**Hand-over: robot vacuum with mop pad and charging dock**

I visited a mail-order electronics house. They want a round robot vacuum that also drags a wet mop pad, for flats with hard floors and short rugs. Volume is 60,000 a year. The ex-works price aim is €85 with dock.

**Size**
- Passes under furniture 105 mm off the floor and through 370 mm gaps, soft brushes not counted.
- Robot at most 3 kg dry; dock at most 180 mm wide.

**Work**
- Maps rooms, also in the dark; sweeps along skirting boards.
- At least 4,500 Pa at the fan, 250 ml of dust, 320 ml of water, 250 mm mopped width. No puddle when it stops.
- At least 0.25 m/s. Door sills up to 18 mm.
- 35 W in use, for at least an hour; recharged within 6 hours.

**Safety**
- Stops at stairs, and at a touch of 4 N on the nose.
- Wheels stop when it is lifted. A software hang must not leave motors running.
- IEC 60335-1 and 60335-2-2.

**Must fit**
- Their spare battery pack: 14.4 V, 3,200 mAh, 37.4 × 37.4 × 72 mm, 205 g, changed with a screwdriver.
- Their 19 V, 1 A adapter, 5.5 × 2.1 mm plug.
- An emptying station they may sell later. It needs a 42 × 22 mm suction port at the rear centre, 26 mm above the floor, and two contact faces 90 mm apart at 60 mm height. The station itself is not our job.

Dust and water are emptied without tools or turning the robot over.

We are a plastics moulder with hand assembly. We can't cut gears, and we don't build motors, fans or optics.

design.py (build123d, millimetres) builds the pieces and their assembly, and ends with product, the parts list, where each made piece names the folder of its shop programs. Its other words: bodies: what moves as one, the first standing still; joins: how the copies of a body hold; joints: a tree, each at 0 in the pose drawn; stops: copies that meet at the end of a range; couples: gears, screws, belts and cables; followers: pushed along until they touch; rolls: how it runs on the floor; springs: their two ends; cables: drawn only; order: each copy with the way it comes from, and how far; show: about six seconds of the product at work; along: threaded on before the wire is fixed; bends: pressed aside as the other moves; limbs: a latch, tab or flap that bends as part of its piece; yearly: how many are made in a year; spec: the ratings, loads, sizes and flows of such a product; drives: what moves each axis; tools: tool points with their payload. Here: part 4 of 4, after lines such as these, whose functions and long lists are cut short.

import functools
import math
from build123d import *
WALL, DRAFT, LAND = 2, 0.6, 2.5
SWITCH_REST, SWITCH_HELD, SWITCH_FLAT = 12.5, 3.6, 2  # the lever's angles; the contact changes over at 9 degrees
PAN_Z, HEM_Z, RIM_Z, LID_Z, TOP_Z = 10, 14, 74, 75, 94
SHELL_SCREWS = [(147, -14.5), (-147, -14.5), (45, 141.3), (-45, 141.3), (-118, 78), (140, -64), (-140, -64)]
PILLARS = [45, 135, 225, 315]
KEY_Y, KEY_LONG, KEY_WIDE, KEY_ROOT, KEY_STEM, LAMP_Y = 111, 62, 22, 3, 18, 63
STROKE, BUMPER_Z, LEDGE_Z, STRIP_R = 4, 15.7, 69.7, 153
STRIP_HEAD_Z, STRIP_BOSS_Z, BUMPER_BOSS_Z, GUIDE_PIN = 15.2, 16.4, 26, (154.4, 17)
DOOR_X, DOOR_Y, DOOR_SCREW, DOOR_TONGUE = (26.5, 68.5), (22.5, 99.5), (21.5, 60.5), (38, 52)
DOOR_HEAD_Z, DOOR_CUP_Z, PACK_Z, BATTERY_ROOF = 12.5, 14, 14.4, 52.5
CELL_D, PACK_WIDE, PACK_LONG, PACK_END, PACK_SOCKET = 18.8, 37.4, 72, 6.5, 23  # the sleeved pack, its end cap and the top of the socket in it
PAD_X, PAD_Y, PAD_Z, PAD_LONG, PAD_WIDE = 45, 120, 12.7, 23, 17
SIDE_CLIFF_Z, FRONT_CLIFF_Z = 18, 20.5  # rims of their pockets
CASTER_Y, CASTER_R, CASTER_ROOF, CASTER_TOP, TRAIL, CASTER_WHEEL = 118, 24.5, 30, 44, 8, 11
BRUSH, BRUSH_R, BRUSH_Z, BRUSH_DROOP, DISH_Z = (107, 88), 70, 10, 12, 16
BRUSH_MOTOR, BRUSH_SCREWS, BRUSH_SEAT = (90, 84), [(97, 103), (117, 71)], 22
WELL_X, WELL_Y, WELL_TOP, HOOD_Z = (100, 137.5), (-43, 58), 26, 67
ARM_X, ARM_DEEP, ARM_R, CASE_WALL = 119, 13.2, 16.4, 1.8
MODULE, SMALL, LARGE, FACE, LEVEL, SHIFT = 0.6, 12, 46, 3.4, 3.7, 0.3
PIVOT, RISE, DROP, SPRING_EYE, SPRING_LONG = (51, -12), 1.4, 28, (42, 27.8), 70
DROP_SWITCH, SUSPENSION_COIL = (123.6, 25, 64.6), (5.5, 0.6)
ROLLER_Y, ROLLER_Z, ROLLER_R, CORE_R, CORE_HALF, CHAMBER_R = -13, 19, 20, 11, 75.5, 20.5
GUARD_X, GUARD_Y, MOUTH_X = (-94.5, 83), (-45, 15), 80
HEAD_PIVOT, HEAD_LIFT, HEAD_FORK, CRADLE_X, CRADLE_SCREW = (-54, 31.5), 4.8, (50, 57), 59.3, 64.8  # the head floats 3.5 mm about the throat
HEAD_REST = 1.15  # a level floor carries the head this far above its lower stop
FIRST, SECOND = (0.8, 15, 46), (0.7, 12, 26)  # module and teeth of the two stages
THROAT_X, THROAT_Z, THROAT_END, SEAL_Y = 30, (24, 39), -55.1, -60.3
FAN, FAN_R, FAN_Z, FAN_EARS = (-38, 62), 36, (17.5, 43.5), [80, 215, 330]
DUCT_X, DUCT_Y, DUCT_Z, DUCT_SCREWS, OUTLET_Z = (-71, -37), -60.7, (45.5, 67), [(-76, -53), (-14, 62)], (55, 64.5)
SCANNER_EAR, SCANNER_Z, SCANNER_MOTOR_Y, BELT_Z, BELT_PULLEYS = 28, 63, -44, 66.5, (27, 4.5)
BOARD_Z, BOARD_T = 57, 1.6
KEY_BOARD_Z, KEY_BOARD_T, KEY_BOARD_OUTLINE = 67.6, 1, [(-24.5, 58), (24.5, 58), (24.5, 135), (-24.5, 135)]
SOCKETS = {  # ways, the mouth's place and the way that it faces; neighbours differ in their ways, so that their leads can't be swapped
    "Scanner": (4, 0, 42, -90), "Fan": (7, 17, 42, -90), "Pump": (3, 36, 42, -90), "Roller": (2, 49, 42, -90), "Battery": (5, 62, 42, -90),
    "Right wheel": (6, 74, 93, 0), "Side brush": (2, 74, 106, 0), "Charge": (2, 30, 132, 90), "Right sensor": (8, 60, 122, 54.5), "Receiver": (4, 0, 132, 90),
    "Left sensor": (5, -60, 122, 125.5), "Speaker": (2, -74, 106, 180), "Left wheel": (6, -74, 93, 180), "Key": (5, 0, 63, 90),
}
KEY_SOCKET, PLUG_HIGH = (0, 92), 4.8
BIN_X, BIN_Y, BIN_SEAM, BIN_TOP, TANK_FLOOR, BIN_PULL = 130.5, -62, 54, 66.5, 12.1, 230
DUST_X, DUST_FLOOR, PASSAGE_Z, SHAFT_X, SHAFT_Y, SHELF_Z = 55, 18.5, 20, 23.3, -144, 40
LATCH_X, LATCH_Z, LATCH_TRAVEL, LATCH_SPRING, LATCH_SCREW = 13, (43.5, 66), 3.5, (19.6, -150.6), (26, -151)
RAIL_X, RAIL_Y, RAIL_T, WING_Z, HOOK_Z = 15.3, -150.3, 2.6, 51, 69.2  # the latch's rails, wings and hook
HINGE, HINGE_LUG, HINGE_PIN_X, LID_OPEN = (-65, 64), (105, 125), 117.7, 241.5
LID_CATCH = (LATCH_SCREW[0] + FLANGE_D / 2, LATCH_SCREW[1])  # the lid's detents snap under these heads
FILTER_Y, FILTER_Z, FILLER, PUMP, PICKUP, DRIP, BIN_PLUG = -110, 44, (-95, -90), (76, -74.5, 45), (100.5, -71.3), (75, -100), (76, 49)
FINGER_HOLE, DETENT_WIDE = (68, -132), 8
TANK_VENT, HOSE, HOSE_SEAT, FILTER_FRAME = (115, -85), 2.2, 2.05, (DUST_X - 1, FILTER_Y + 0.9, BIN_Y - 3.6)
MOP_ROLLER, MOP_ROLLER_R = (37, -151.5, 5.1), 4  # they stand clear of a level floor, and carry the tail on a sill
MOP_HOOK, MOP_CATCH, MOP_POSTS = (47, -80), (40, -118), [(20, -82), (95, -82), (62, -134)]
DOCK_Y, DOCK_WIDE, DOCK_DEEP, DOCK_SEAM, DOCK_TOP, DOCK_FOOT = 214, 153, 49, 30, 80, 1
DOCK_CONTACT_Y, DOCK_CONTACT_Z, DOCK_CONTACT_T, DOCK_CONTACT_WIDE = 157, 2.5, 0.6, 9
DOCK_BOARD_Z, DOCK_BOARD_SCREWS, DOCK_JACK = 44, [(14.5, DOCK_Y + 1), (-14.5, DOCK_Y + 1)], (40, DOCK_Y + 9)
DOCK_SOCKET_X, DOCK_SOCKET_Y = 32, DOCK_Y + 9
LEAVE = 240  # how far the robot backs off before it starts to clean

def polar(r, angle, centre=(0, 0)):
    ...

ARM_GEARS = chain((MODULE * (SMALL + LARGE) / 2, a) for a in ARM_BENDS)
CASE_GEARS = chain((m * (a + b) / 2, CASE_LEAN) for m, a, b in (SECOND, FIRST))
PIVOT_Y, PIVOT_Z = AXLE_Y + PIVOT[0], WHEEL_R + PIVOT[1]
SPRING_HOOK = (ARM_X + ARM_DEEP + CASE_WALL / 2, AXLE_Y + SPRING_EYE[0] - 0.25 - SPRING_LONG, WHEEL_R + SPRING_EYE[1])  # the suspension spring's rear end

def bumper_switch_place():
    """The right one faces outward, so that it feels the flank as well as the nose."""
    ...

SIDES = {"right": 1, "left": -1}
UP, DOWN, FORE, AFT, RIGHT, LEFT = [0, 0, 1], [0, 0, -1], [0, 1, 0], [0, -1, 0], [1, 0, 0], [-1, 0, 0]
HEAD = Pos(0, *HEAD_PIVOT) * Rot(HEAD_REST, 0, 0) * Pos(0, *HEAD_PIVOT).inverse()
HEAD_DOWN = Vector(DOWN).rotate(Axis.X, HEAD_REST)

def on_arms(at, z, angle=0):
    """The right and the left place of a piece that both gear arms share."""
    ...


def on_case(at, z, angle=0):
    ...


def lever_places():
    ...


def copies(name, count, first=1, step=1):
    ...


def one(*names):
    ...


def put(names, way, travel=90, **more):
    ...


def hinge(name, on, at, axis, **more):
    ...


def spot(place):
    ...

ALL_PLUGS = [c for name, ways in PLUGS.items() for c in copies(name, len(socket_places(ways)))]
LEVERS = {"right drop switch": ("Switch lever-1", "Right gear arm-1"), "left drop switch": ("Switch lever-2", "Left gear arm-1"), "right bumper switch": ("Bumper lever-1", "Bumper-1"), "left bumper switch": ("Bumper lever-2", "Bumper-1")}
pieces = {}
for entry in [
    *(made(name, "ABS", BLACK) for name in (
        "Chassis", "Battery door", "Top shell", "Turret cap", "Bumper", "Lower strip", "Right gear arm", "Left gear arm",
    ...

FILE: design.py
bodies = {
    "chassis": one("Chassis"),
    "bumper": one("Bumper", "Front window", "Rubbing strip", "Lower strip") + copies("Strip screw", 8),
    "caster": one("Caster fork", "Caster axle", "Caster stem", "Caster clip"),
    "caster wheel": one("Caster wheel"),
    "brush head": one("Roller housing", "Head seal", "Roller gear case", "Roller gear cover", "Roller motor", "Cluster pin", "Bearing block", "End bearing outer ring", "Roller guard", "Floor lip")
    + ["Bearing outer ring-3"] + copies("Cover screw", 3) + [c for name in ("Head pin", "Case screw", "Roller motor screw") for c in copies(name, 2)],
    "roller": one("Roller core", "Roller drive cap", "Roller end cap", "Roller gear", "End bearing inner ring") + ["Bearing inner ring-3"] + copies("Roller blade", 4) + copies("Bristle strip", 4),
    "roller cluster": one("Roller cluster"),
    "roller rotor": one("Roller motor shaft", "Roller pinion"),
    "side brush": one("Brush shaft", "Brush hub") + copies("Bristle bundle", 3),
    "fan": one("Fan impeller"),
    "scanner": one("Scanner head"),
    "scanner rotor": one("Scanner pulley"),
    "bin": one("Bin body", "Tank floor", "Filter", "Filter band", "Inlet flap", "Port flap", "Port screw", "Fill plug", "Pump", "Bin contact", "Mop plate", "Mop cloth", "Cloth hem")
    + [c for name in ("Tank vent", "Hinge pin", "Latch spring", "Latch screw", "Rear strip", "Bin pad", "Mop roller pin") for c in copies(name, 2)],
    "bin lid": one("Bin lid", "Lid seal"),
    "latch": one("Bin latch"),
    "dock": one("Dock base", "Dock window", "Dock top", "Dock board", "Beacon hood", "Dock jack", "Jack nut") + copies("Dock foot", 4)
    + [c for name in ("Dock screw", "Dock contact", "Contact screw", "Dock board screw", "Dock plug") for c in copies(name, 2)],
    **{name: [lever] for name, (lever, _) in LEVERS.items()},
}
joints = [
    {"name": "bumper", "type": "slide", "on": "chassis", "moves": "bumper", "at": [0, GUIDE_PIN[1], BUMPER_Z + 1], "axis": AFT, "range": [0, STROKE]},
    hinge("caster", "chassis", (0, CASTER_Y, CASTER_ROOF + 5), UP),
    hinge("caster wheel", "caster", (0, CASTER_Y - TRAIL, CASTER_WHEEL), LEFT),
    hinge("brush head", "chassis", (0, *HEAD_PIVOT), RIGHT, range=[-HEAD_REST, HEAD_LIFT - HEAD_REST], lifted=True),  # its own weight, 2.3 N, lays roller and lip on the floor
    hinge("roller", "brush head", spot(on_case((0, 0), -2.5)), LEFT),  # it sweeps rearward, up the lip into the throat
    hinge("roller cluster", "brush head", spot(on_case(CASE_GEARS[1], 6)), LEFT),
    hinge("roller rotor", "brush head", spot(on_case(CASE_GEARS[2], 0)), LEFT),
    hinge("side brush", "chassis", (*BRUSH, BRUSH_SEAT), UP),
    hinge("fan", "chassis", (*FAN, FAN_Z[0] + 7), UP),
    hinge("scanner", "chassis", (0, 0, BELT_Z), UP),
    hinge("scanner rotor", "chassis", (0, SCANNER_MOTOR_Y, SCANNER_Z - 5), UP),
    {"name": "bin", "type": "slide", "on": "chassis", "moves": "bin", "at": [0, BIN_Y - 5, TANK_FLOOR], "axis": AFT, "range": [0, BIN_PULL], "comes_out": True, "after": {"latch": LATCH_TRAVEL}},
    {"name": "latch", "type": "slide", "on": "bin", "moves": "latch", "at": [0, LATCH_SPRING[1], BIN_SEAM - 3], "axis": DOWN, "range": [0, LATCH_TRAVEL]},
    hinge("bin lid", "bin", (0, *HINGE), LEFT, range=[0, LID_OPEN], after={"latch": LATCH_TRAVEL, "bin": BIN_PULL}, holds_by=one("Bin lid", "Latch screw"), lifted=True),  # opened with the bin in the hand
    {"name": "dock", "type": "slide", "on": "chassis", "moves": "dock", "at": [0, DOCK_Y, DOCK_FOOT], "axis": FORE, "range": [0, LEAVE], "loose": True},  # no guide joins them: the dock stands on the floor and the robot drives off it
]
followers = [{"joint": f"{side} detent", "between": [f"{side} detent", f"Latch screw-{k}"], "toward": -1} for k, side in enumerate(SIDES, 1)]
for (name, pair), place in zip(LEVERS.items(), lever_places()):
    joints.append(hinge(name, "chassis", place.position, -place.z_axis.direction, range=[0, SWITCH_REST - SWITCH_FLAT]))
    followers.append({"joint": name, "between": list(pair), "toward": -1})
couples = [
    {"follows": "roller cluster", "drive": "roller", "ratio": -SECOND[2] / SECOND[1], "between": one("Roller cluster", "Roller gear")},
    {"follows": "roller rotor", "drive": "roller cluster", "ratio": -FIRST[2] / FIRST[1], "between": one("Roller pinion", "Roller cluster")},
    {"follows": "scanner rotor", "drive": "scanner", "between": one("Scanner pulley", "Scanner head"), "belt": "Scanner belt-1"},
]
drives = [
    {"joint": "roller", "by": one("Roller motor", "Roller motor shaft"), "rated": 0.045, "peak": 0.12, "speed": 7800},
    {"joint": "side brush", "by": one("Brush gearmotor", "Brush shaft"), "rated": 0.03, "peak": 0.1, "speed": 960},
    {"joint": "fan", "by": one("Fan housing", "Fan impeller"), "rated": 0.006, "peak": 0.012, "speed": 150000},
    {"joint": "scanner", "by": one("Scanner base", "Scanner pulley"), "rated": 0.003, "peak": 0.015, "speed": 1800},
]
stops = [
    {"joint": "bumper", "at": 0, "between": one("Lower strip", "Chassis")}, {"joint": "bumper", "at": STROKE, "between": one("Bumper", "Chassis")},
    {"joint": "brush head", "at": -HEAD_REST, "between": one("Roller housing", "Chassis")}, {"joint": "brush head", "at": HEAD_LIFT - HEAD_REST, "between": one("Roller housing", "Head stop")},
    {"joint": "bin", "at": 0, "between": one("Bin body", "Throat seal")},  # the latch holds it on its seals; the hard stops lie 0.5 further in
    {"joint": "bin lid", "at": LID_OPEN, "between": one("Bin lid", "Bin body")},
    {"joint": "latch", "at": 0, "between": one("Bin latch", "Latch screw")}, {"joint": "latch", "at": LATCH_TRAVEL, "between": one("Bin latch", "Bin body")},
]
joins = [[*one(a, b), how] for a, b, how in (
    ("Lid", "Top shell", "glue"),  # double-sided tape
    ("Mop cloth", "Mop plate", "glue"),  # hook-and-loop tape: it peels off for washing
    ("Inlet flap", "Bin body", "glue"),  # along the top edge only, so that the air swings it open
    ("Fill plug", "Bin body", "press"),  # pushed in and pulled out by hand
    ("Brush hub", "Brush shaft", "snap"), ("Floor lip", "Roller guard", "glue"), ("Head seal", "Roller housing", "glue"), ("Pack pad", "Battery pack", "glue"), ("Cloth hem", "Mop cloth", "sew"),
    ("Key strip", "Lid", "glue"), ("Front window", "Bumper", "glue"), ("Rubbing strip", "Bumper", "glue"), ("Speaker", "Chassis", "glue"),
    ("Caster stem", "Caster fork", "press"), ("Caster axle", "Caster fork", "press"), ("Cluster pin", "Roller gear case", "press"), ("Roller pinion", "Roller motor shaft", "press"),
    ("Roller drive cap", "Roller core", "weld"), ("Roller end cap", "Roller core", "weld"), ("End bearing inner ring", "Roller end cap", "press"), ("End bearing outer ring", "Bearing block", "press"),
    ("Roller guard", "Roller housing", "snap"), ("Exhaust foam", "Fan housing", "glue"), ("Fan seal", "Fan housing", "glue"),
    ("Air duct", "Duct floor", "weld"), ("Duct seal", "Air duct", "glue"), ("Throat seal", "Chassis", "glue"), ("Bay contact", "Chassis", "glue"),
    ("Tank floor", "Bin body", "weld"), ("Lid seal", "Bin lid", "glue"), ("Filter", "Bin body", "rests"), ("Pump", "Bin body", "glue"), ("Bin contact", "Bin body", "glue"), ("Mop plate", "Tank floor", "snap"))]
joins += [["Bearing inner ring-3", "Roller gear-1", "press"], ["Bearing outer ring-3", "Roller gear case-1", "press"]]
joins += [[c, f"{host}-1", how] for name, count, host, how in (
    ("Charging pad", 2, "Chassis", "stake"), ("Rear strip", 2, "Bin body", "stake"),  # their tabs are bent over
    ("Side cliff sensor", 2, "Chassis", "glue"), ("Front cliff sensor", 2, "Chassis", "glue"), ("Head pin", 2, "Roller housing", "press"), ("Tank vent", 2, "Bin body", "glue"),
    ("Roller blade", 4, "Roller core", "glue"), ("Bristle strip", 4, "Roller core", "glue"), ("Bristle bundle", 3, "Brush hub", "overmould"), ("Hinge pin", 2, "Bin body", "press"),
    ("Mop roller pin", 2, "Mop plate", "press"), ("Dock foot", 4, "Dock base", "glue")) for c in copies(name, count)]
joins += [[c, f"{name} board-1", "solder"] for name, plugs_on in (("Main", ALL_PLUGS), ("Key", one("Key plug")), ("Dock", copies("Dock plug", 2))) for c in plugs_on]
springs, modules = [], []

for k, (side, s) in enumerate(SIDES.items(), 1):
    own = lambda *names: [f"{name}-{k}" for name in names]
    arm, cover, housing = (f"{side.title()} {name}-1" for name in ("gear arm", "arm cover", "wheel housing"))
    first, second = copies("Wheel cluster", 4, k, 2)
    out, inward = [s, 0, 0], [-s, 0, 0]
    axes = [spot(on_arms(at, z)[k - 1]) for at, z in zip(ARM_GEARS, (-2.5, 5, 9, 0))]
    bodies |= {
        f"{side} suspension": [arm, cover, *own("Wheel motor", "Bearing outer ring"), *copies("Wheel motor screw", 4, k, 2), *copies("Gear pin", 4, k, 2), *copies("Arm screw", 6, k, 2)],
        f"{side} wheel": own("Wheel gear", "Bearing inner ring", "Wheel hub", "Tyre", "Wheel screw"),
        f"{side} second gear": [second], f"{side} first gear": [first], f"{side} rotor": own("Wheel motor shaft", "Wheel pinion"), f"{side} mop roller": own("Mop roller"),
    }
    train = [f"{side} {name}" for name in ("wheel", "second gear", "first gear", "rotor")]
    gears = [f"Wheel gear-{k}", second, first, f"Wheel pinion-{k}"]
    joints.append(hinge(f"{side} suspension", "chassis", (s * ARM_X, PIVOT_Y, PIVOT_Z), RIGHT, range=[-RISE, DROP], lifted=True))  # the springs carry 7.3 N a wheel; the rest lies on caster and mop, which gets 2 N dry and 5 N with a full tank
    joints += [hinge(name, f"{side} suspension", at, LEFT) for name, at in zip(train, axes)]
    joints.append(hinge(f"{side} mop roller", "bin", (s * MOP_ROLLER[0], *MOP_ROLLER[1:]), LEFT))
    couples += [{"follows": train[n + 1], "drive": train[n], "ratio": -LARGE / SMALL, "between": [gears[n + 1], gears[n]]} for n in range(3)]
    drives.append({"joint": train[0], "by": own("Wheel motor", "Wheel motor shaft"), "rated": 0.15, "peak": 0.4, "speed": 520})
    stops += [{"joint": f"{side} suspension", "at": -RISE, "between": [arm, housing]}, {"joint": f"{side} suspension", "at": DROP, "between": [arm, "Chassis-1"]}]
    joins += [[*own("Wheel pinion", "Wheel motor shaft"), "press"], [*own("Bearing inner ring", "Wheel gear"), "press"], [*own("Bearing outer ring"), arm, "press"], [*own("Tyre", "Wheel hub"), "overmould"]]
    joins += [[c, arm, "press"] for c in copies("Gear pin", 4, k, 2)] + [[*own("Pivot pin"), housing, "press"]]
    hook = [s * SPRING_HOOK[0], *SPRING_HOOK[1:]]
    springs.append({"copy": f"Suspension spring-{k}", "from": ["chassis", hook], "to": [f"{side} suspension", [hook[0], hook[1] + SPRING_LONG, hook[2]]]})
    peg = [s * LATCH_SPRING[0], LATCH_SPRING[1]]
    springs.append({"copy": f"Latch spring-{k}", "from": ["bin", [*peg, SHELF_Z]], "to": ["latch", [*peg, WING_Z]]})
    modules += [
        {"group": f"{side} drive", "steps": [
            {"put": [arm]}, put(own("Bearing inner ring", "Bearing outer ring"), inward, 20), put(own("Wheel motor", "Wheel motor shaft"), inward, 40), put(copies("Wheel motor screw", 4, k, 2), out, 25),
            put(own("Wheel pinion"), out, 20), put(copies("Gear pin", 4, k, 2), out, 25), put(own("Wheel gear"), out, 35), put([second], out, 25), put([first], out, 25),
            put([cover], out, 20), put(copies("Arm screw", 6, k, 2), out, 15),
            {"group": f"{side} tyre", "steps": [{"put": own("Wheel hub")}, {"put": own("Tyre"), "in_place": "poured"}]},  # injected over the hub
            put([f"@{side} tyre"], inward, 45), put(own("Wheel screw"), inward, 20)]},
        {"group": f"{side} module", "steps": [
            {"put": [housing]}, put(own("Switch", "Switch lever"), DOWN, 45), put(own("Switch screw"), DOWN, 45),
            {"put": [f"@{side} drive"], "turn": {"at": [0, PIVOT_Y, PIVOT_Z], "axis": RIGHT, "angle": 18}, "path": [[0, -5.5, -7.5], [0, -2.8, -6], [0, 0, -50]]},
            put(own("Pivot pin"), out, 45), put(own("Suspension spring"), UP, 20)]},
        put([f"@{side} module"], UP), put(copies("Housing screw", 6, k, 2), UP, 60),
        put(own("Bumper switch", "Bumper lever"), UP, 55), put([f"Switch screw-{k + 2}"], UP, 55),
    ]

robot_steps = [
    {"put": one("Chassis")}, put(copies("Charging pad", 2), DOWN, 20), {"put": one("Speaker"), "path": [[4, 0, 0], [0, 0, 50]]}, put(one("Bay contact") + copies("Bay pin", 2), FORE, 15), put(one("Throat seal"), AFT, 10),
    {"group": "caster", "steps": [{"put": one("Caster fork")}, put(one("Caster stem"), DOWN, 50), put(one("Caster wheel"), DOWN, 30), put(one("Caster axle"), RIGHT, 45)]},
    put(["@caster"], DOWN, 50), {"put": one("Caster clip"), "path": [[-8, 0, 0], [0, 0, 30]]},
    {"group": "brush head", "steps": [
        {"put": one("Roller housing")},
        {"group": "roller drive", "steps": [
            {"put": one("Roller gear case")}, put(["Bearing inner ring-3", "Bearing outer ring-3"], LEFT, 20), put(one("Roller motor", "Roller motor shaft"), LEFT, 30), put(copies("Roller motor screw", 2), RIGHT, 20),
            put(one("Roller pinion"), RIGHT, 20), put(one("Cluster pin"), RIGHT, 20), put(one("Roller gear"), RIGHT, 25), put(one("Roller cluster"), RIGHT, 20), put(one("Roller gear cover"), RIGHT, 15), put(copies("Cover screw", 3), RIGHT, 15)]},
        put(["@roller drive"], RIGHT, 50), put(copies("Case screw", 2), LEFT, 190), put(["Head pin-1"], RIGHT, 50), put(["Head pin-2"], LEFT, 50), put(one("Head seal"), AFT, 10)]},
    put(["@brush head"], UP), put(copies("Cradle screw", 2), UP, 45), {"put": one("Head stop"), "path": [[0, 0, 1], [0, 9, 0], [0, 0, 60]]}, put(one("Head screw"), DOWN, 25),
    put(one("Brush gearmotor", "Brush shaft"), UP), put(copies("Gearmotor screw", 2), UP, 60),
    {"group": "fan", "steps": [{"put": one("Fan housing", "Fan impeller")}, put(one("Exhaust foam"), LEFT, 15), put(one("Fan seal"), UP, 10), put(copies("Fan mount", 3), UP, 25)]}, put(["@fan"], UP), put(copies("Fan screw", 3), UP, 60),
    {"group": "duct", "steps": [{"put": one("Duct floor")}, put(one("Air duct"), UP, 10), put(one("Duct seal"), AFT, 10)]}, put(["@duct"], UP, 40), put(copies("Duct screw", 2), UP, 40),
    *modules,
    put(copies("Side cliff sensor", 2) + copies("Front cliff sensor", 2), UP, 60), put(one("Wall sensor", "Dock receiver"), UP, 45), put(copies("Sensor screw", 2), UP, 45),
    put(copies("Bumper leaf", 2), FORE, 15), put(copies("Leaf screw", 2), FORE, 15),
    {"group": "electronics", "steps": [{"put": one("Main board")}, put(ALL_PLUGS, UP, 10)]}, put(["@electronics"], UP, 30), put(copies("Board screw", 4), UP, 25),
    {"group": "top", "steps": [
        {"put": one("Top shell")}, put(one("Turret cap"), UP, 15), put(copies("Cap screw", len(PILLARS)), DOWN, 70), put(one("Scanner base", "Scanner head", "Scanner pulley", "Scanner belt"), DOWN), put(copies("Scanner screw", 4), DOWN, 70),
        put(one("Key board"), DOWN, 70), put(one("Key plug"), DOWN, 70), put(copies("Key board screw", 4), DOWN, 70)]},
    put(["@top"], UP), put(copies("Shell screw", len(SHELL_SCREWS)), DOWN, 70),
    {"group": "bumper", "steps": [{"put": one("Bumper")}, put(one("Rubbing strip"), FORE, 170), put(one("Front window"), AFT, 30)]},
    {"put": ["@bumper"], "path": [[0, 0, 20], [0, 7, 0], [0, 0, 70]]}, put(one("Lower strip"), DOWN, 25), put(copies("Strip screw", 8), DOWN, 25),
    {"group": "lid", "steps": [{"put": one("Lid")}, put(one("Key strip"), DOWN, 10)]}, put(["@lid"], UP, 30),
    {"group": "pack", "steps": [{"put": one("Battery pack")}, put(one("Pack pad"), UP, 10)]}, put(["@pack"], DOWN, 55),
    {"put": one("Battery door"), "turn": {"at": [DOOR_X[1], 0, PAN_Z + 0.5], "axis": FORE, "angle": -20}, "path": [[-3, 0, -0.9], [0, 0, -25]]}, put(one("Door screw"), DOWN, 25),
    {"group": "roller", "steps": [
        {"put": one("Roller core")}, *(put(copies(name, 2 * n + 2, 2 * n + 1), way, 12) for name, ways in (("Roller blade", (AFT, FORE)), ("Bristle strip", (UP, DOWN))) for n, way in enumerate(ways)),
        put(one("Roller drive cap"), RIGHT, 10), put(one("Roller end cap"), LEFT, 10), put(one("End bearing inner ring", "End bearing outer ring"), LEFT, 10), put(one("Bearing block"), LEFT, 10)]},
    {"put": ["@roller"], "path": [[-4.8, 0, 0], list(HEAD_DOWN * 45)]},
    {"group": "guard", "steps": [{"put": one("Roller guard")}, put(one("Floor lip"), list(HEAD_DOWN), 10)]},
    {"put": ["@guard"], "turn": {"at": spot(HEAD * Pos(0, GUARD_Y[1], PAN_Z + 2 * WALL)), "axis": RIGHT, "angle": 10}, "path": [[0, -2.3, -0.3], [0, 0, -30]]},
    {"group": "side brush", "steps": [{"put": copies("Bristle bundle", 3)}, {"put": one("Brush hub"), "in_place": "poured"}]},  # injected over the bristles
    put(["@side brush"], DOWN, 20),
]
order = [
    {"put": one("Bin body")}, put(one("Port flap"), AFT, 10), put(one("Port screw"), AFT, 15), put(one("Tank floor"), DOWN, 15), put(copies("Rear strip", 2), AFT, 15), put(one("Bin contact") + copies("Bin pad", 2), FORE, 10), put(one("Pump"), UP, 30),
    {"put": one("Inlet flap"), "path": [[0, -3, 0], [0, 0, 45]]}, put(copies("Latch spring", 2), UP, 30), put(one("Bin latch"), UP, 30), put(copies("Latch screw", 2), UP, 25), put(one("Fill plug"), UP, 30),
    put(copies("Tank vent", 2), UP, 20), put(one("Filter", "Filter band"), UP, 30),
    {"group": "bin lid", "steps": [{"put": one("Bin lid")}, put(one("Lid seal"), DOWN, 10)]}, put(["@bin lid"], UP, 25), put(["Hinge pin-1"], RIGHT, 15), put(["Hinge pin-2"], LEFT, 15),
    {"group": "mop", "steps": [
        {"put": one("Mop plate")}, put(copies("Mop roller", 2), DOWN, 12), put(["Mop roller pin-1"], RIGHT, 40), put(["Mop roller pin-2"], LEFT, 40),
        {"group": "cloth", "steps": [{"put": one("Mop cloth")}, {"put": one("Cloth hem"), "in_place": "threaded"}]}, put(["@cloth"], DOWN, 15)]},
    {"put": ["@mop"], "turn": {"at": [0, MOP_HOOK[1], HEM_Z], "axis": RIGHT, "angle": 8}, "path": [[0, -2.4, -0.3], [0, 0, -20]]},
    {"group": "robot", "steps": robot_steps},
    put(["@robot"], FORE, 130, aside={"Bin latch-1": [0, 0, -LATCH_TRAVEL]}),  # bin and robot slide together, and the rim presses the latch down
    {"group": "dock", "steps": [
        {"put": one("Dock base")}, put(copies("Dock contact", 2), DOWN, 20), put(copies("Contact screw", 2), DOWN, 15), put(one("Dock jack"), DOWN, 50), put(one("Jack nut"), UP, 40), put(one("Dock board"), UP, 30),
        put(copies("Dock plug", 2), UP, 20), put(one("Beacon hood"), UP, 30), put(copies("Dock board screw", 2), UP, 30), put(one("Dock window"), UP, 40), put(one("Dock top"), UP, 25), put(copies("Dock screw", 2), DOWN, 75), put(copies("Dock foot", 4), DOWN, 10)]},
    put(["@dock"], FORE, 90),
]


def lead(d, finish, *corners, on="chassis", to=None):
    """A cable from corner to corner, round each in as wide an arc as its runs allow; to: the body that carries its end."""
    points = [Vector(*p) for p in corners]
    runs = [b - a for a, b in zip(points, points[1:])]
    ways = [run.normalized() for run in runs]
    takes = [0, *(math.tan(math.radians(u.get_angle(v)) / 2) for u, v in zip(ways, ways[1:])), 0]
    room = [0.98 * run.length / (a + b) for run, a, b in zip(runs, takes, takes[1:])]
    through = [(points[0], ways[0])]
    for k, corner in enumerate(points[1:-1]):
        u, v, take, r = ways[k], ways[k + 1], takes[k + 1], min(room[k], room[k + 1], 20)
        through += [(corner - u * r * take, u), (corner + (v - u).normalized() * r * (math.hypot(1, take) - 1), (u + v).normalized()), (corner + v * r * take, v)]
    return {"d": d, "finish": finish, "through": [[on, list(p), list(way)] for p, way in through] + [[to or on, list(points[-1]), list(ways[-1])]]}


def from_plug(name, out, pin_at=0):
    """The first two corners of a lead that leaves a plug of the main board."""
    _, x, y, facing = SOCKETS[name]
    return [(*polar(2 + run, facing, polar(pin_at, facing + 90, (x, y))), BOARD_Z + BOARD_T + PLUG_HIGH / 2) for run in (0, out)]


def flipped(side, *corners):
    return [(side * x, y, z) for x, y, z in corners]


# Supply rails
#   19 V 1 A: plug-in adapter (left out), dock jack, dock board (fuse, switch, beacon), dock contacts, charging pads, main board
#   charger: BQ24650, 0.8 A and 16.8 V, with the pack's thermistor; it needs no controller, so it also wakes a flat pack
#   14.4 V, 2.4 A in use, 4 A slow fuse: battery pack (protection board, thermistor), then the main switch, which the power key or the controller holds on; off, the pack gives under 0.1 mA
#   drive rail: a second switch feeds all motors; it is off whenever the controller is reset, by its watchdog or by the power key
#   5 V 2 A: step-down converter on pack or dock, for scanner, pump and loudspeaker;  3.3 V 2 A: a second one, for controller, Linux module, gyro and sensors
# Loads and inputs, each by the lead of its plug
#   wheel motors: one DRV8870 bridge each, limited to 0.49 A (0.4 N m at the wheel); Hall encoders and drop switches (which stop the wheels) to the controller
#   roller motor 1.8 A, side brush 0.4 A: low-side MOSFETs with freewheel diodes and shunts that show a jam; the side brush also has a PTC;  pump 0.1 A: low-side MOSFET
#   fan 1.5 A: its own driver, speed by PWM;  scanner: serial port of the Linux module;  cliff, wall and beacon sensors, bumper switches and keys: inputs
RED, DARK, BLUE, SLEEVE, TUBE = "red plastic", "black plastic", "blue plastic", "grey plastic", "white rubber"
POLES = [(1, RED), (-1, DARK)]
PACK_PLUG = (sum(DOOR_X) / 2, (sum(DOOR_Y) - PACK_LONG + PACK_END) / 2)
cables = [
    *(lead(1.6, colour, *from_plug("Battery", 10 - 1.5 * s, 3 * s), *((75 - s, y, z) for y, z in ((30 + 1.5 * s, 55), (67, 50), (67, 31), (42, 31), (PACK_PLUG[1], 46 - 1.2 * s))),
           *((PACK_PLUG[0] + 2 * s, PACK_PLUG[1], z) for z in (46 - 1.2 * s, PACK_Z + PACK_SOCKET))) for s, colour in POLES),  # their loop lets the pack come out of the door to be unplugged
    # service loops of 120 mm: scanner and keys are plugged in while the top shell stands open
    *(lead(1.4, colour, *from_plug("Scanner", 6, 2 * s), *((x, y, 48.5 + 0.8 * s) for x, y in ((-6, 34), (-6, 92), (8, 92), (8, 46))), (2 * s + 2, 37, 54), (2 * s, 28, 55.5)) for s, colour in POLES),
    *(lead(1.4, colour, *from_plug("Key", 6, -2 * s), *((x, y, KEY_BOARD_Z - PLUG_HIGH / 2 + 0.75 * s) for x, y in ((12, 71), (58, 71), (58, 83))), *((2 * s, y, KEY_BOARD_Z - PLUG_HIGH / 2) for y in (83, 90))) for s, colour in POLES),
    *(lead(1.4, colour, *from_plug("Fan", 8, 2 * s), (15 + 2 * s, 32, 40), (10 + 2 * s, 58 + 2 * s, 30), (*polar(FAN_R, 3 * s - 5, FAN), 30)) for s, colour in POLES),
    lead(1.6, SLEEVE, *from_plug("Receiver", 10), (0, 145, 56)),
    lead(1.2, RED, *from_plug("Roller", 12, 1), (42.5, 19, 58), (42.5, 19, 40), (42.5, 8.2, 40), spot(HEAD * Pos(42.5, 8.6, 51.3)), to="brush head"),
    lead(1.2, DARK, *from_plug("Roller", 10, -1), (38.5, 19, 59), (38.5, 19, 48), (38.5, -9, 48), spot(HEAD * Pos(42, -8.4, 57.5)), to="brush head"),
    *(lead(1, colour, *from_plug("Pump", 18, s), (34 + s, 6, 48), (34 + s, -24 + s, 48), (76 + 2.5 * s, -42 + s, 49), (76 + 2.5 * s, -57.8, 49)) for s, colour in POLES),
    *(lead(1, colour, *from_plug("Side brush", 23 + s, s), (98, 84 + 4 * s, 61), (98, 84 + 4 * s, 46)) for s, colour in POLES),
    lead(1.2, RED, *from_plug("Charge", 5, -1), (32, 139, 40), (37.5, 120, 28), (37.5, 120, 16.8)),
    lead(1.2, DARK, *from_plug("Charge", 5, 1), (28, 139, 50), (24, 112, 50), (-26, 108, 50), (-37.5, 120, 30), (-37.5, 120, 16.8)),
    *(lead(1, colour, *from_plug("Speaker", 17 + s, -s), (-92 - s, 60, 65.5), (-92 - s, -53 + s, 60), (-128, -53 + s, 43 + 3 * s), (-143.2, -48.5, 43 + 3 * s)) for s, colour in POLES),
    lead(1.6, BLUE, *from_plug("Right sensor", 7, -3), (104, 112, 52), (138.5, 67, 48), (147, 48, 46), (147, 37, 46)),
    *(lead(1, colour, (76 + 2.5 * s, -65.4, 49), (73.4 + 2.2 * s, -67.5, 58.5), (63, -74.5 - 2 * s, 63.2), (63, -74.5 - 2 * s, 56.9), on="bin") for s, colour in POLES),
    lead(HOSE, TUBE, (*PICKUP, PUMP[2]), (*PICKUP, 53.5), (92, PICKUP[1], 53.5), on="bin"),  # two silicone hoses, pushed over the pump's nozzles and 4 mm into their seats
    lead(HOSE, TUBE, (92, -77.7, 53.5), (101, -77.7, 53.5), (101, -95, 63), (*DRIP, 62.5), (*DRIP, BIN_SEAM), on="bin"),
    *(lead(1.2, colour, *((x, DOCK_SOCKET_Y + s, z) for x, z in ((DOCK_JACK[0], 41), (DOCK_JACK[0], 48), (DOCK_SOCKET_X + 2, 48))), on="dock") for s, colour in POLES),
    *(lead(1.2, colour, (-34, DOCK_SOCKET_Y + s, 48), (-42, DOCK_SOCKET_Y + s, 48), (-42, DOCK_SOCKET_Y + s, 37), (1.2 * s, DOCK_SOCKET_Y + s, 37), (1.2 * s, DOCK_Y, 33), (1.2 * s, DOCK_Y, 18), (PAD_X * s, 200, 4.5), (PAD_X * s, DOCK_CONTACT_Y + 5, DOCK_CONTACT_Z + 0.8), on="dock") for s, colour in POLES),
]
for side, s in SIDES.items():
    wheel, sensor = f"{side.title()} wheel", f"{side.title()} sensor"
    cables += [
        *(lead(1.6, colour, *from_plug(wheel, 11 - k, (-2 - k) * s), *flipped(s, (93 - k, 64, 58), (93 - k, 64 + k, 35), (80, 64 + k, 35), (81 + k, 64 + k, 59), (81.6 + k, 51.5, 52.5)), to=f"{side} suspension")
          for k, colour in POLES),  # their loop gives the dropped arm the 7 mm more that it needs
        *(lead(1, BLUE, *from_plug(wheel, 19.5 + 0.7 * k, (3 + k) * s), *flipped(s, (95.5 + 0.7 * k, 44, 64), *((95.5 + 0.7 * k, y, HOOD_Z + 1.5) for y in (32, 16)),
               *((DROP_SWITCH[0] + x, y, z) for y, z in ((16, HOOD_Z + 1.5), (16, DROP_SWITCH[2] - 2.9), (DROP_SWITCH[1] - 5, DROP_SWITCH[2] - 2.9))))) for k, x in ((1, 0), (-1, 5.08))),
        lead(1.6, BLUE, *from_plug(sensor, 10, -s), *flipped(s, (104, 113, 48), (139, 66, 42), (146, 42, 38), (146, 42, SIDE_CLIFF_Z + 9))),
        lead(1.6, BLUE, *from_plug(sensor, 13, s), *flipped(s, (88.6, 117.6, 48), (88.6, 117.6, FRONT_CLIFF_Z + 9))),
        *(lead(1, BLUE, *from_plug(sensor, 5, (3.5 - k / 2) * s), *flipped(s, (61 + 2 * k, 131, 48), *(spot(bumper_switch_place() * Pos(5.08 * k, -4.2, z)) for z in (17, 3.5)))) for k in (1, -1)),
    ]

product = {
    "name": "Aeco robot vacuum with mop pad and charging dock",
    "yearly": 60000,
    "pieces": pieces, "bodies": bodies, "joints": joints, "joins": joins, "couples": couples, "drives": drives, "stops": stops, "followers": followers, "springs": springs, "cables": cables, "order": order,
    "bends": [one("Head seal", "Chassis")] + [[c, "Bumper-1"] for c in copies("Bumper leaf", 2)] + [[f"Dock contact-{k}", other] for k in (1, 2) for other in (f"Charging pad-{k}", "Chassis-1")],
    "limbs": [
        {"name": f"{name} key", "of": "Key strip-1", "box": [[-KEY_WIDE / 2 - 0.1, KEY_Y + min(0, 32 * s), KEY_BOARD_Z], [KEY_WIDE / 2 + 0.1, KEY_Y + max(0, 32 * s), LID_Z + 1]],
         "at": [0, KEY_Y + KEY_ROOT * s, LID_Z - 2.6], "axis": [-s, 0, 0], "range": [0, 2.3]} for name, s in (("power", 1), ("home", -1))] + [  # the stem meets its switch at 1.5 degrees and trips it at 2.1
        {"name": f"{side} detent", "of": "Bin lid-1", "box": [[s * LID_CATCH[0] - 2, LID_CATCH[1] - DETENT_WIDE / 2 - 0.3, BIN_SEAM - 3], [s * LID_CATCH[0] + 2, LID_CATCH[1] + DETENT_WIDE / 2 + 0.3, BIN_TOP - WALL - 0.2]],
         "at": [s * (LID_CATCH[0] + 0.9), LID_CATCH[1], BIN_TOP - WALL - 0.2], "axis": [0, -s, 0], "range": [0, 4.3]} for side, s in SIDES.items()],
    "tools": [{"on": "Bin body-1", "at": [0, -100, 33], "payload_kg": 0.32}],  # the water in the tank
    "rolls": {"along": FORE, "wheels": [["right wheel", "Tyre-1"], ["left wheel", "Tyre-2"], ["caster wheel", "Caster wheel-1"]]},
    "show": [
        {"move": {"scanner": 720, "fan": 1800}, "seconds": 1, "steady": True},
        {"move": {"roll": -LEAVE, "dock": LEAVE, "scanner": 1800, "fan": 5400}, "seconds": 1.5},
        {"move": {"roll": -LEAVE / 2, "dock": LEAVE / 2, "roller": 1440, "side brush": 720, "scanner": 3240, "fan": 9000}, "seconds": 2, "steady": True},
        {"move": {"bumper": STROKE}, "seconds": 0.3}, {"move": {"bumper": 0, "latch": LATCH_TRAVEL}, "seconds": 0.3},
        {"move": {"bin": BIN_PULL / 2}, "seconds": 1},
    ],
    "spec": {
        "size": [None, None, TOP_Z], "grams": 2735, "volts": 14.4, "watts": 35,  # 2,600 g for the robot; 135 g for the dock is an estimate
        "flows": [
            {"of": "air", "in": [0, ROLLER_Y - CHAMBER_R - 4, sum(THROAT_Z) / 2], "out": [0, BIN_Y + 1, sum(THROAT_Z) / 2], "bore": 12},  # roller to the bin's flap
            {"of": "air", "in": [0, (FILTER_Y + BIN_Y) / 2, sum(OUTLET_Z) / 2], "out": [FAN[0] - FAN_R, FAN[1] + 23, sum(FAN_Z) / 2], "bore": 5},  # filter to the exhaust foam
            {"of": "water", "in": [*FILLER, BIN_SEAM - 8], "out": [*PICKUP, PUMP[2] - 2], "bore": 1},  # tank to the pump's hose
        ],
    },
}
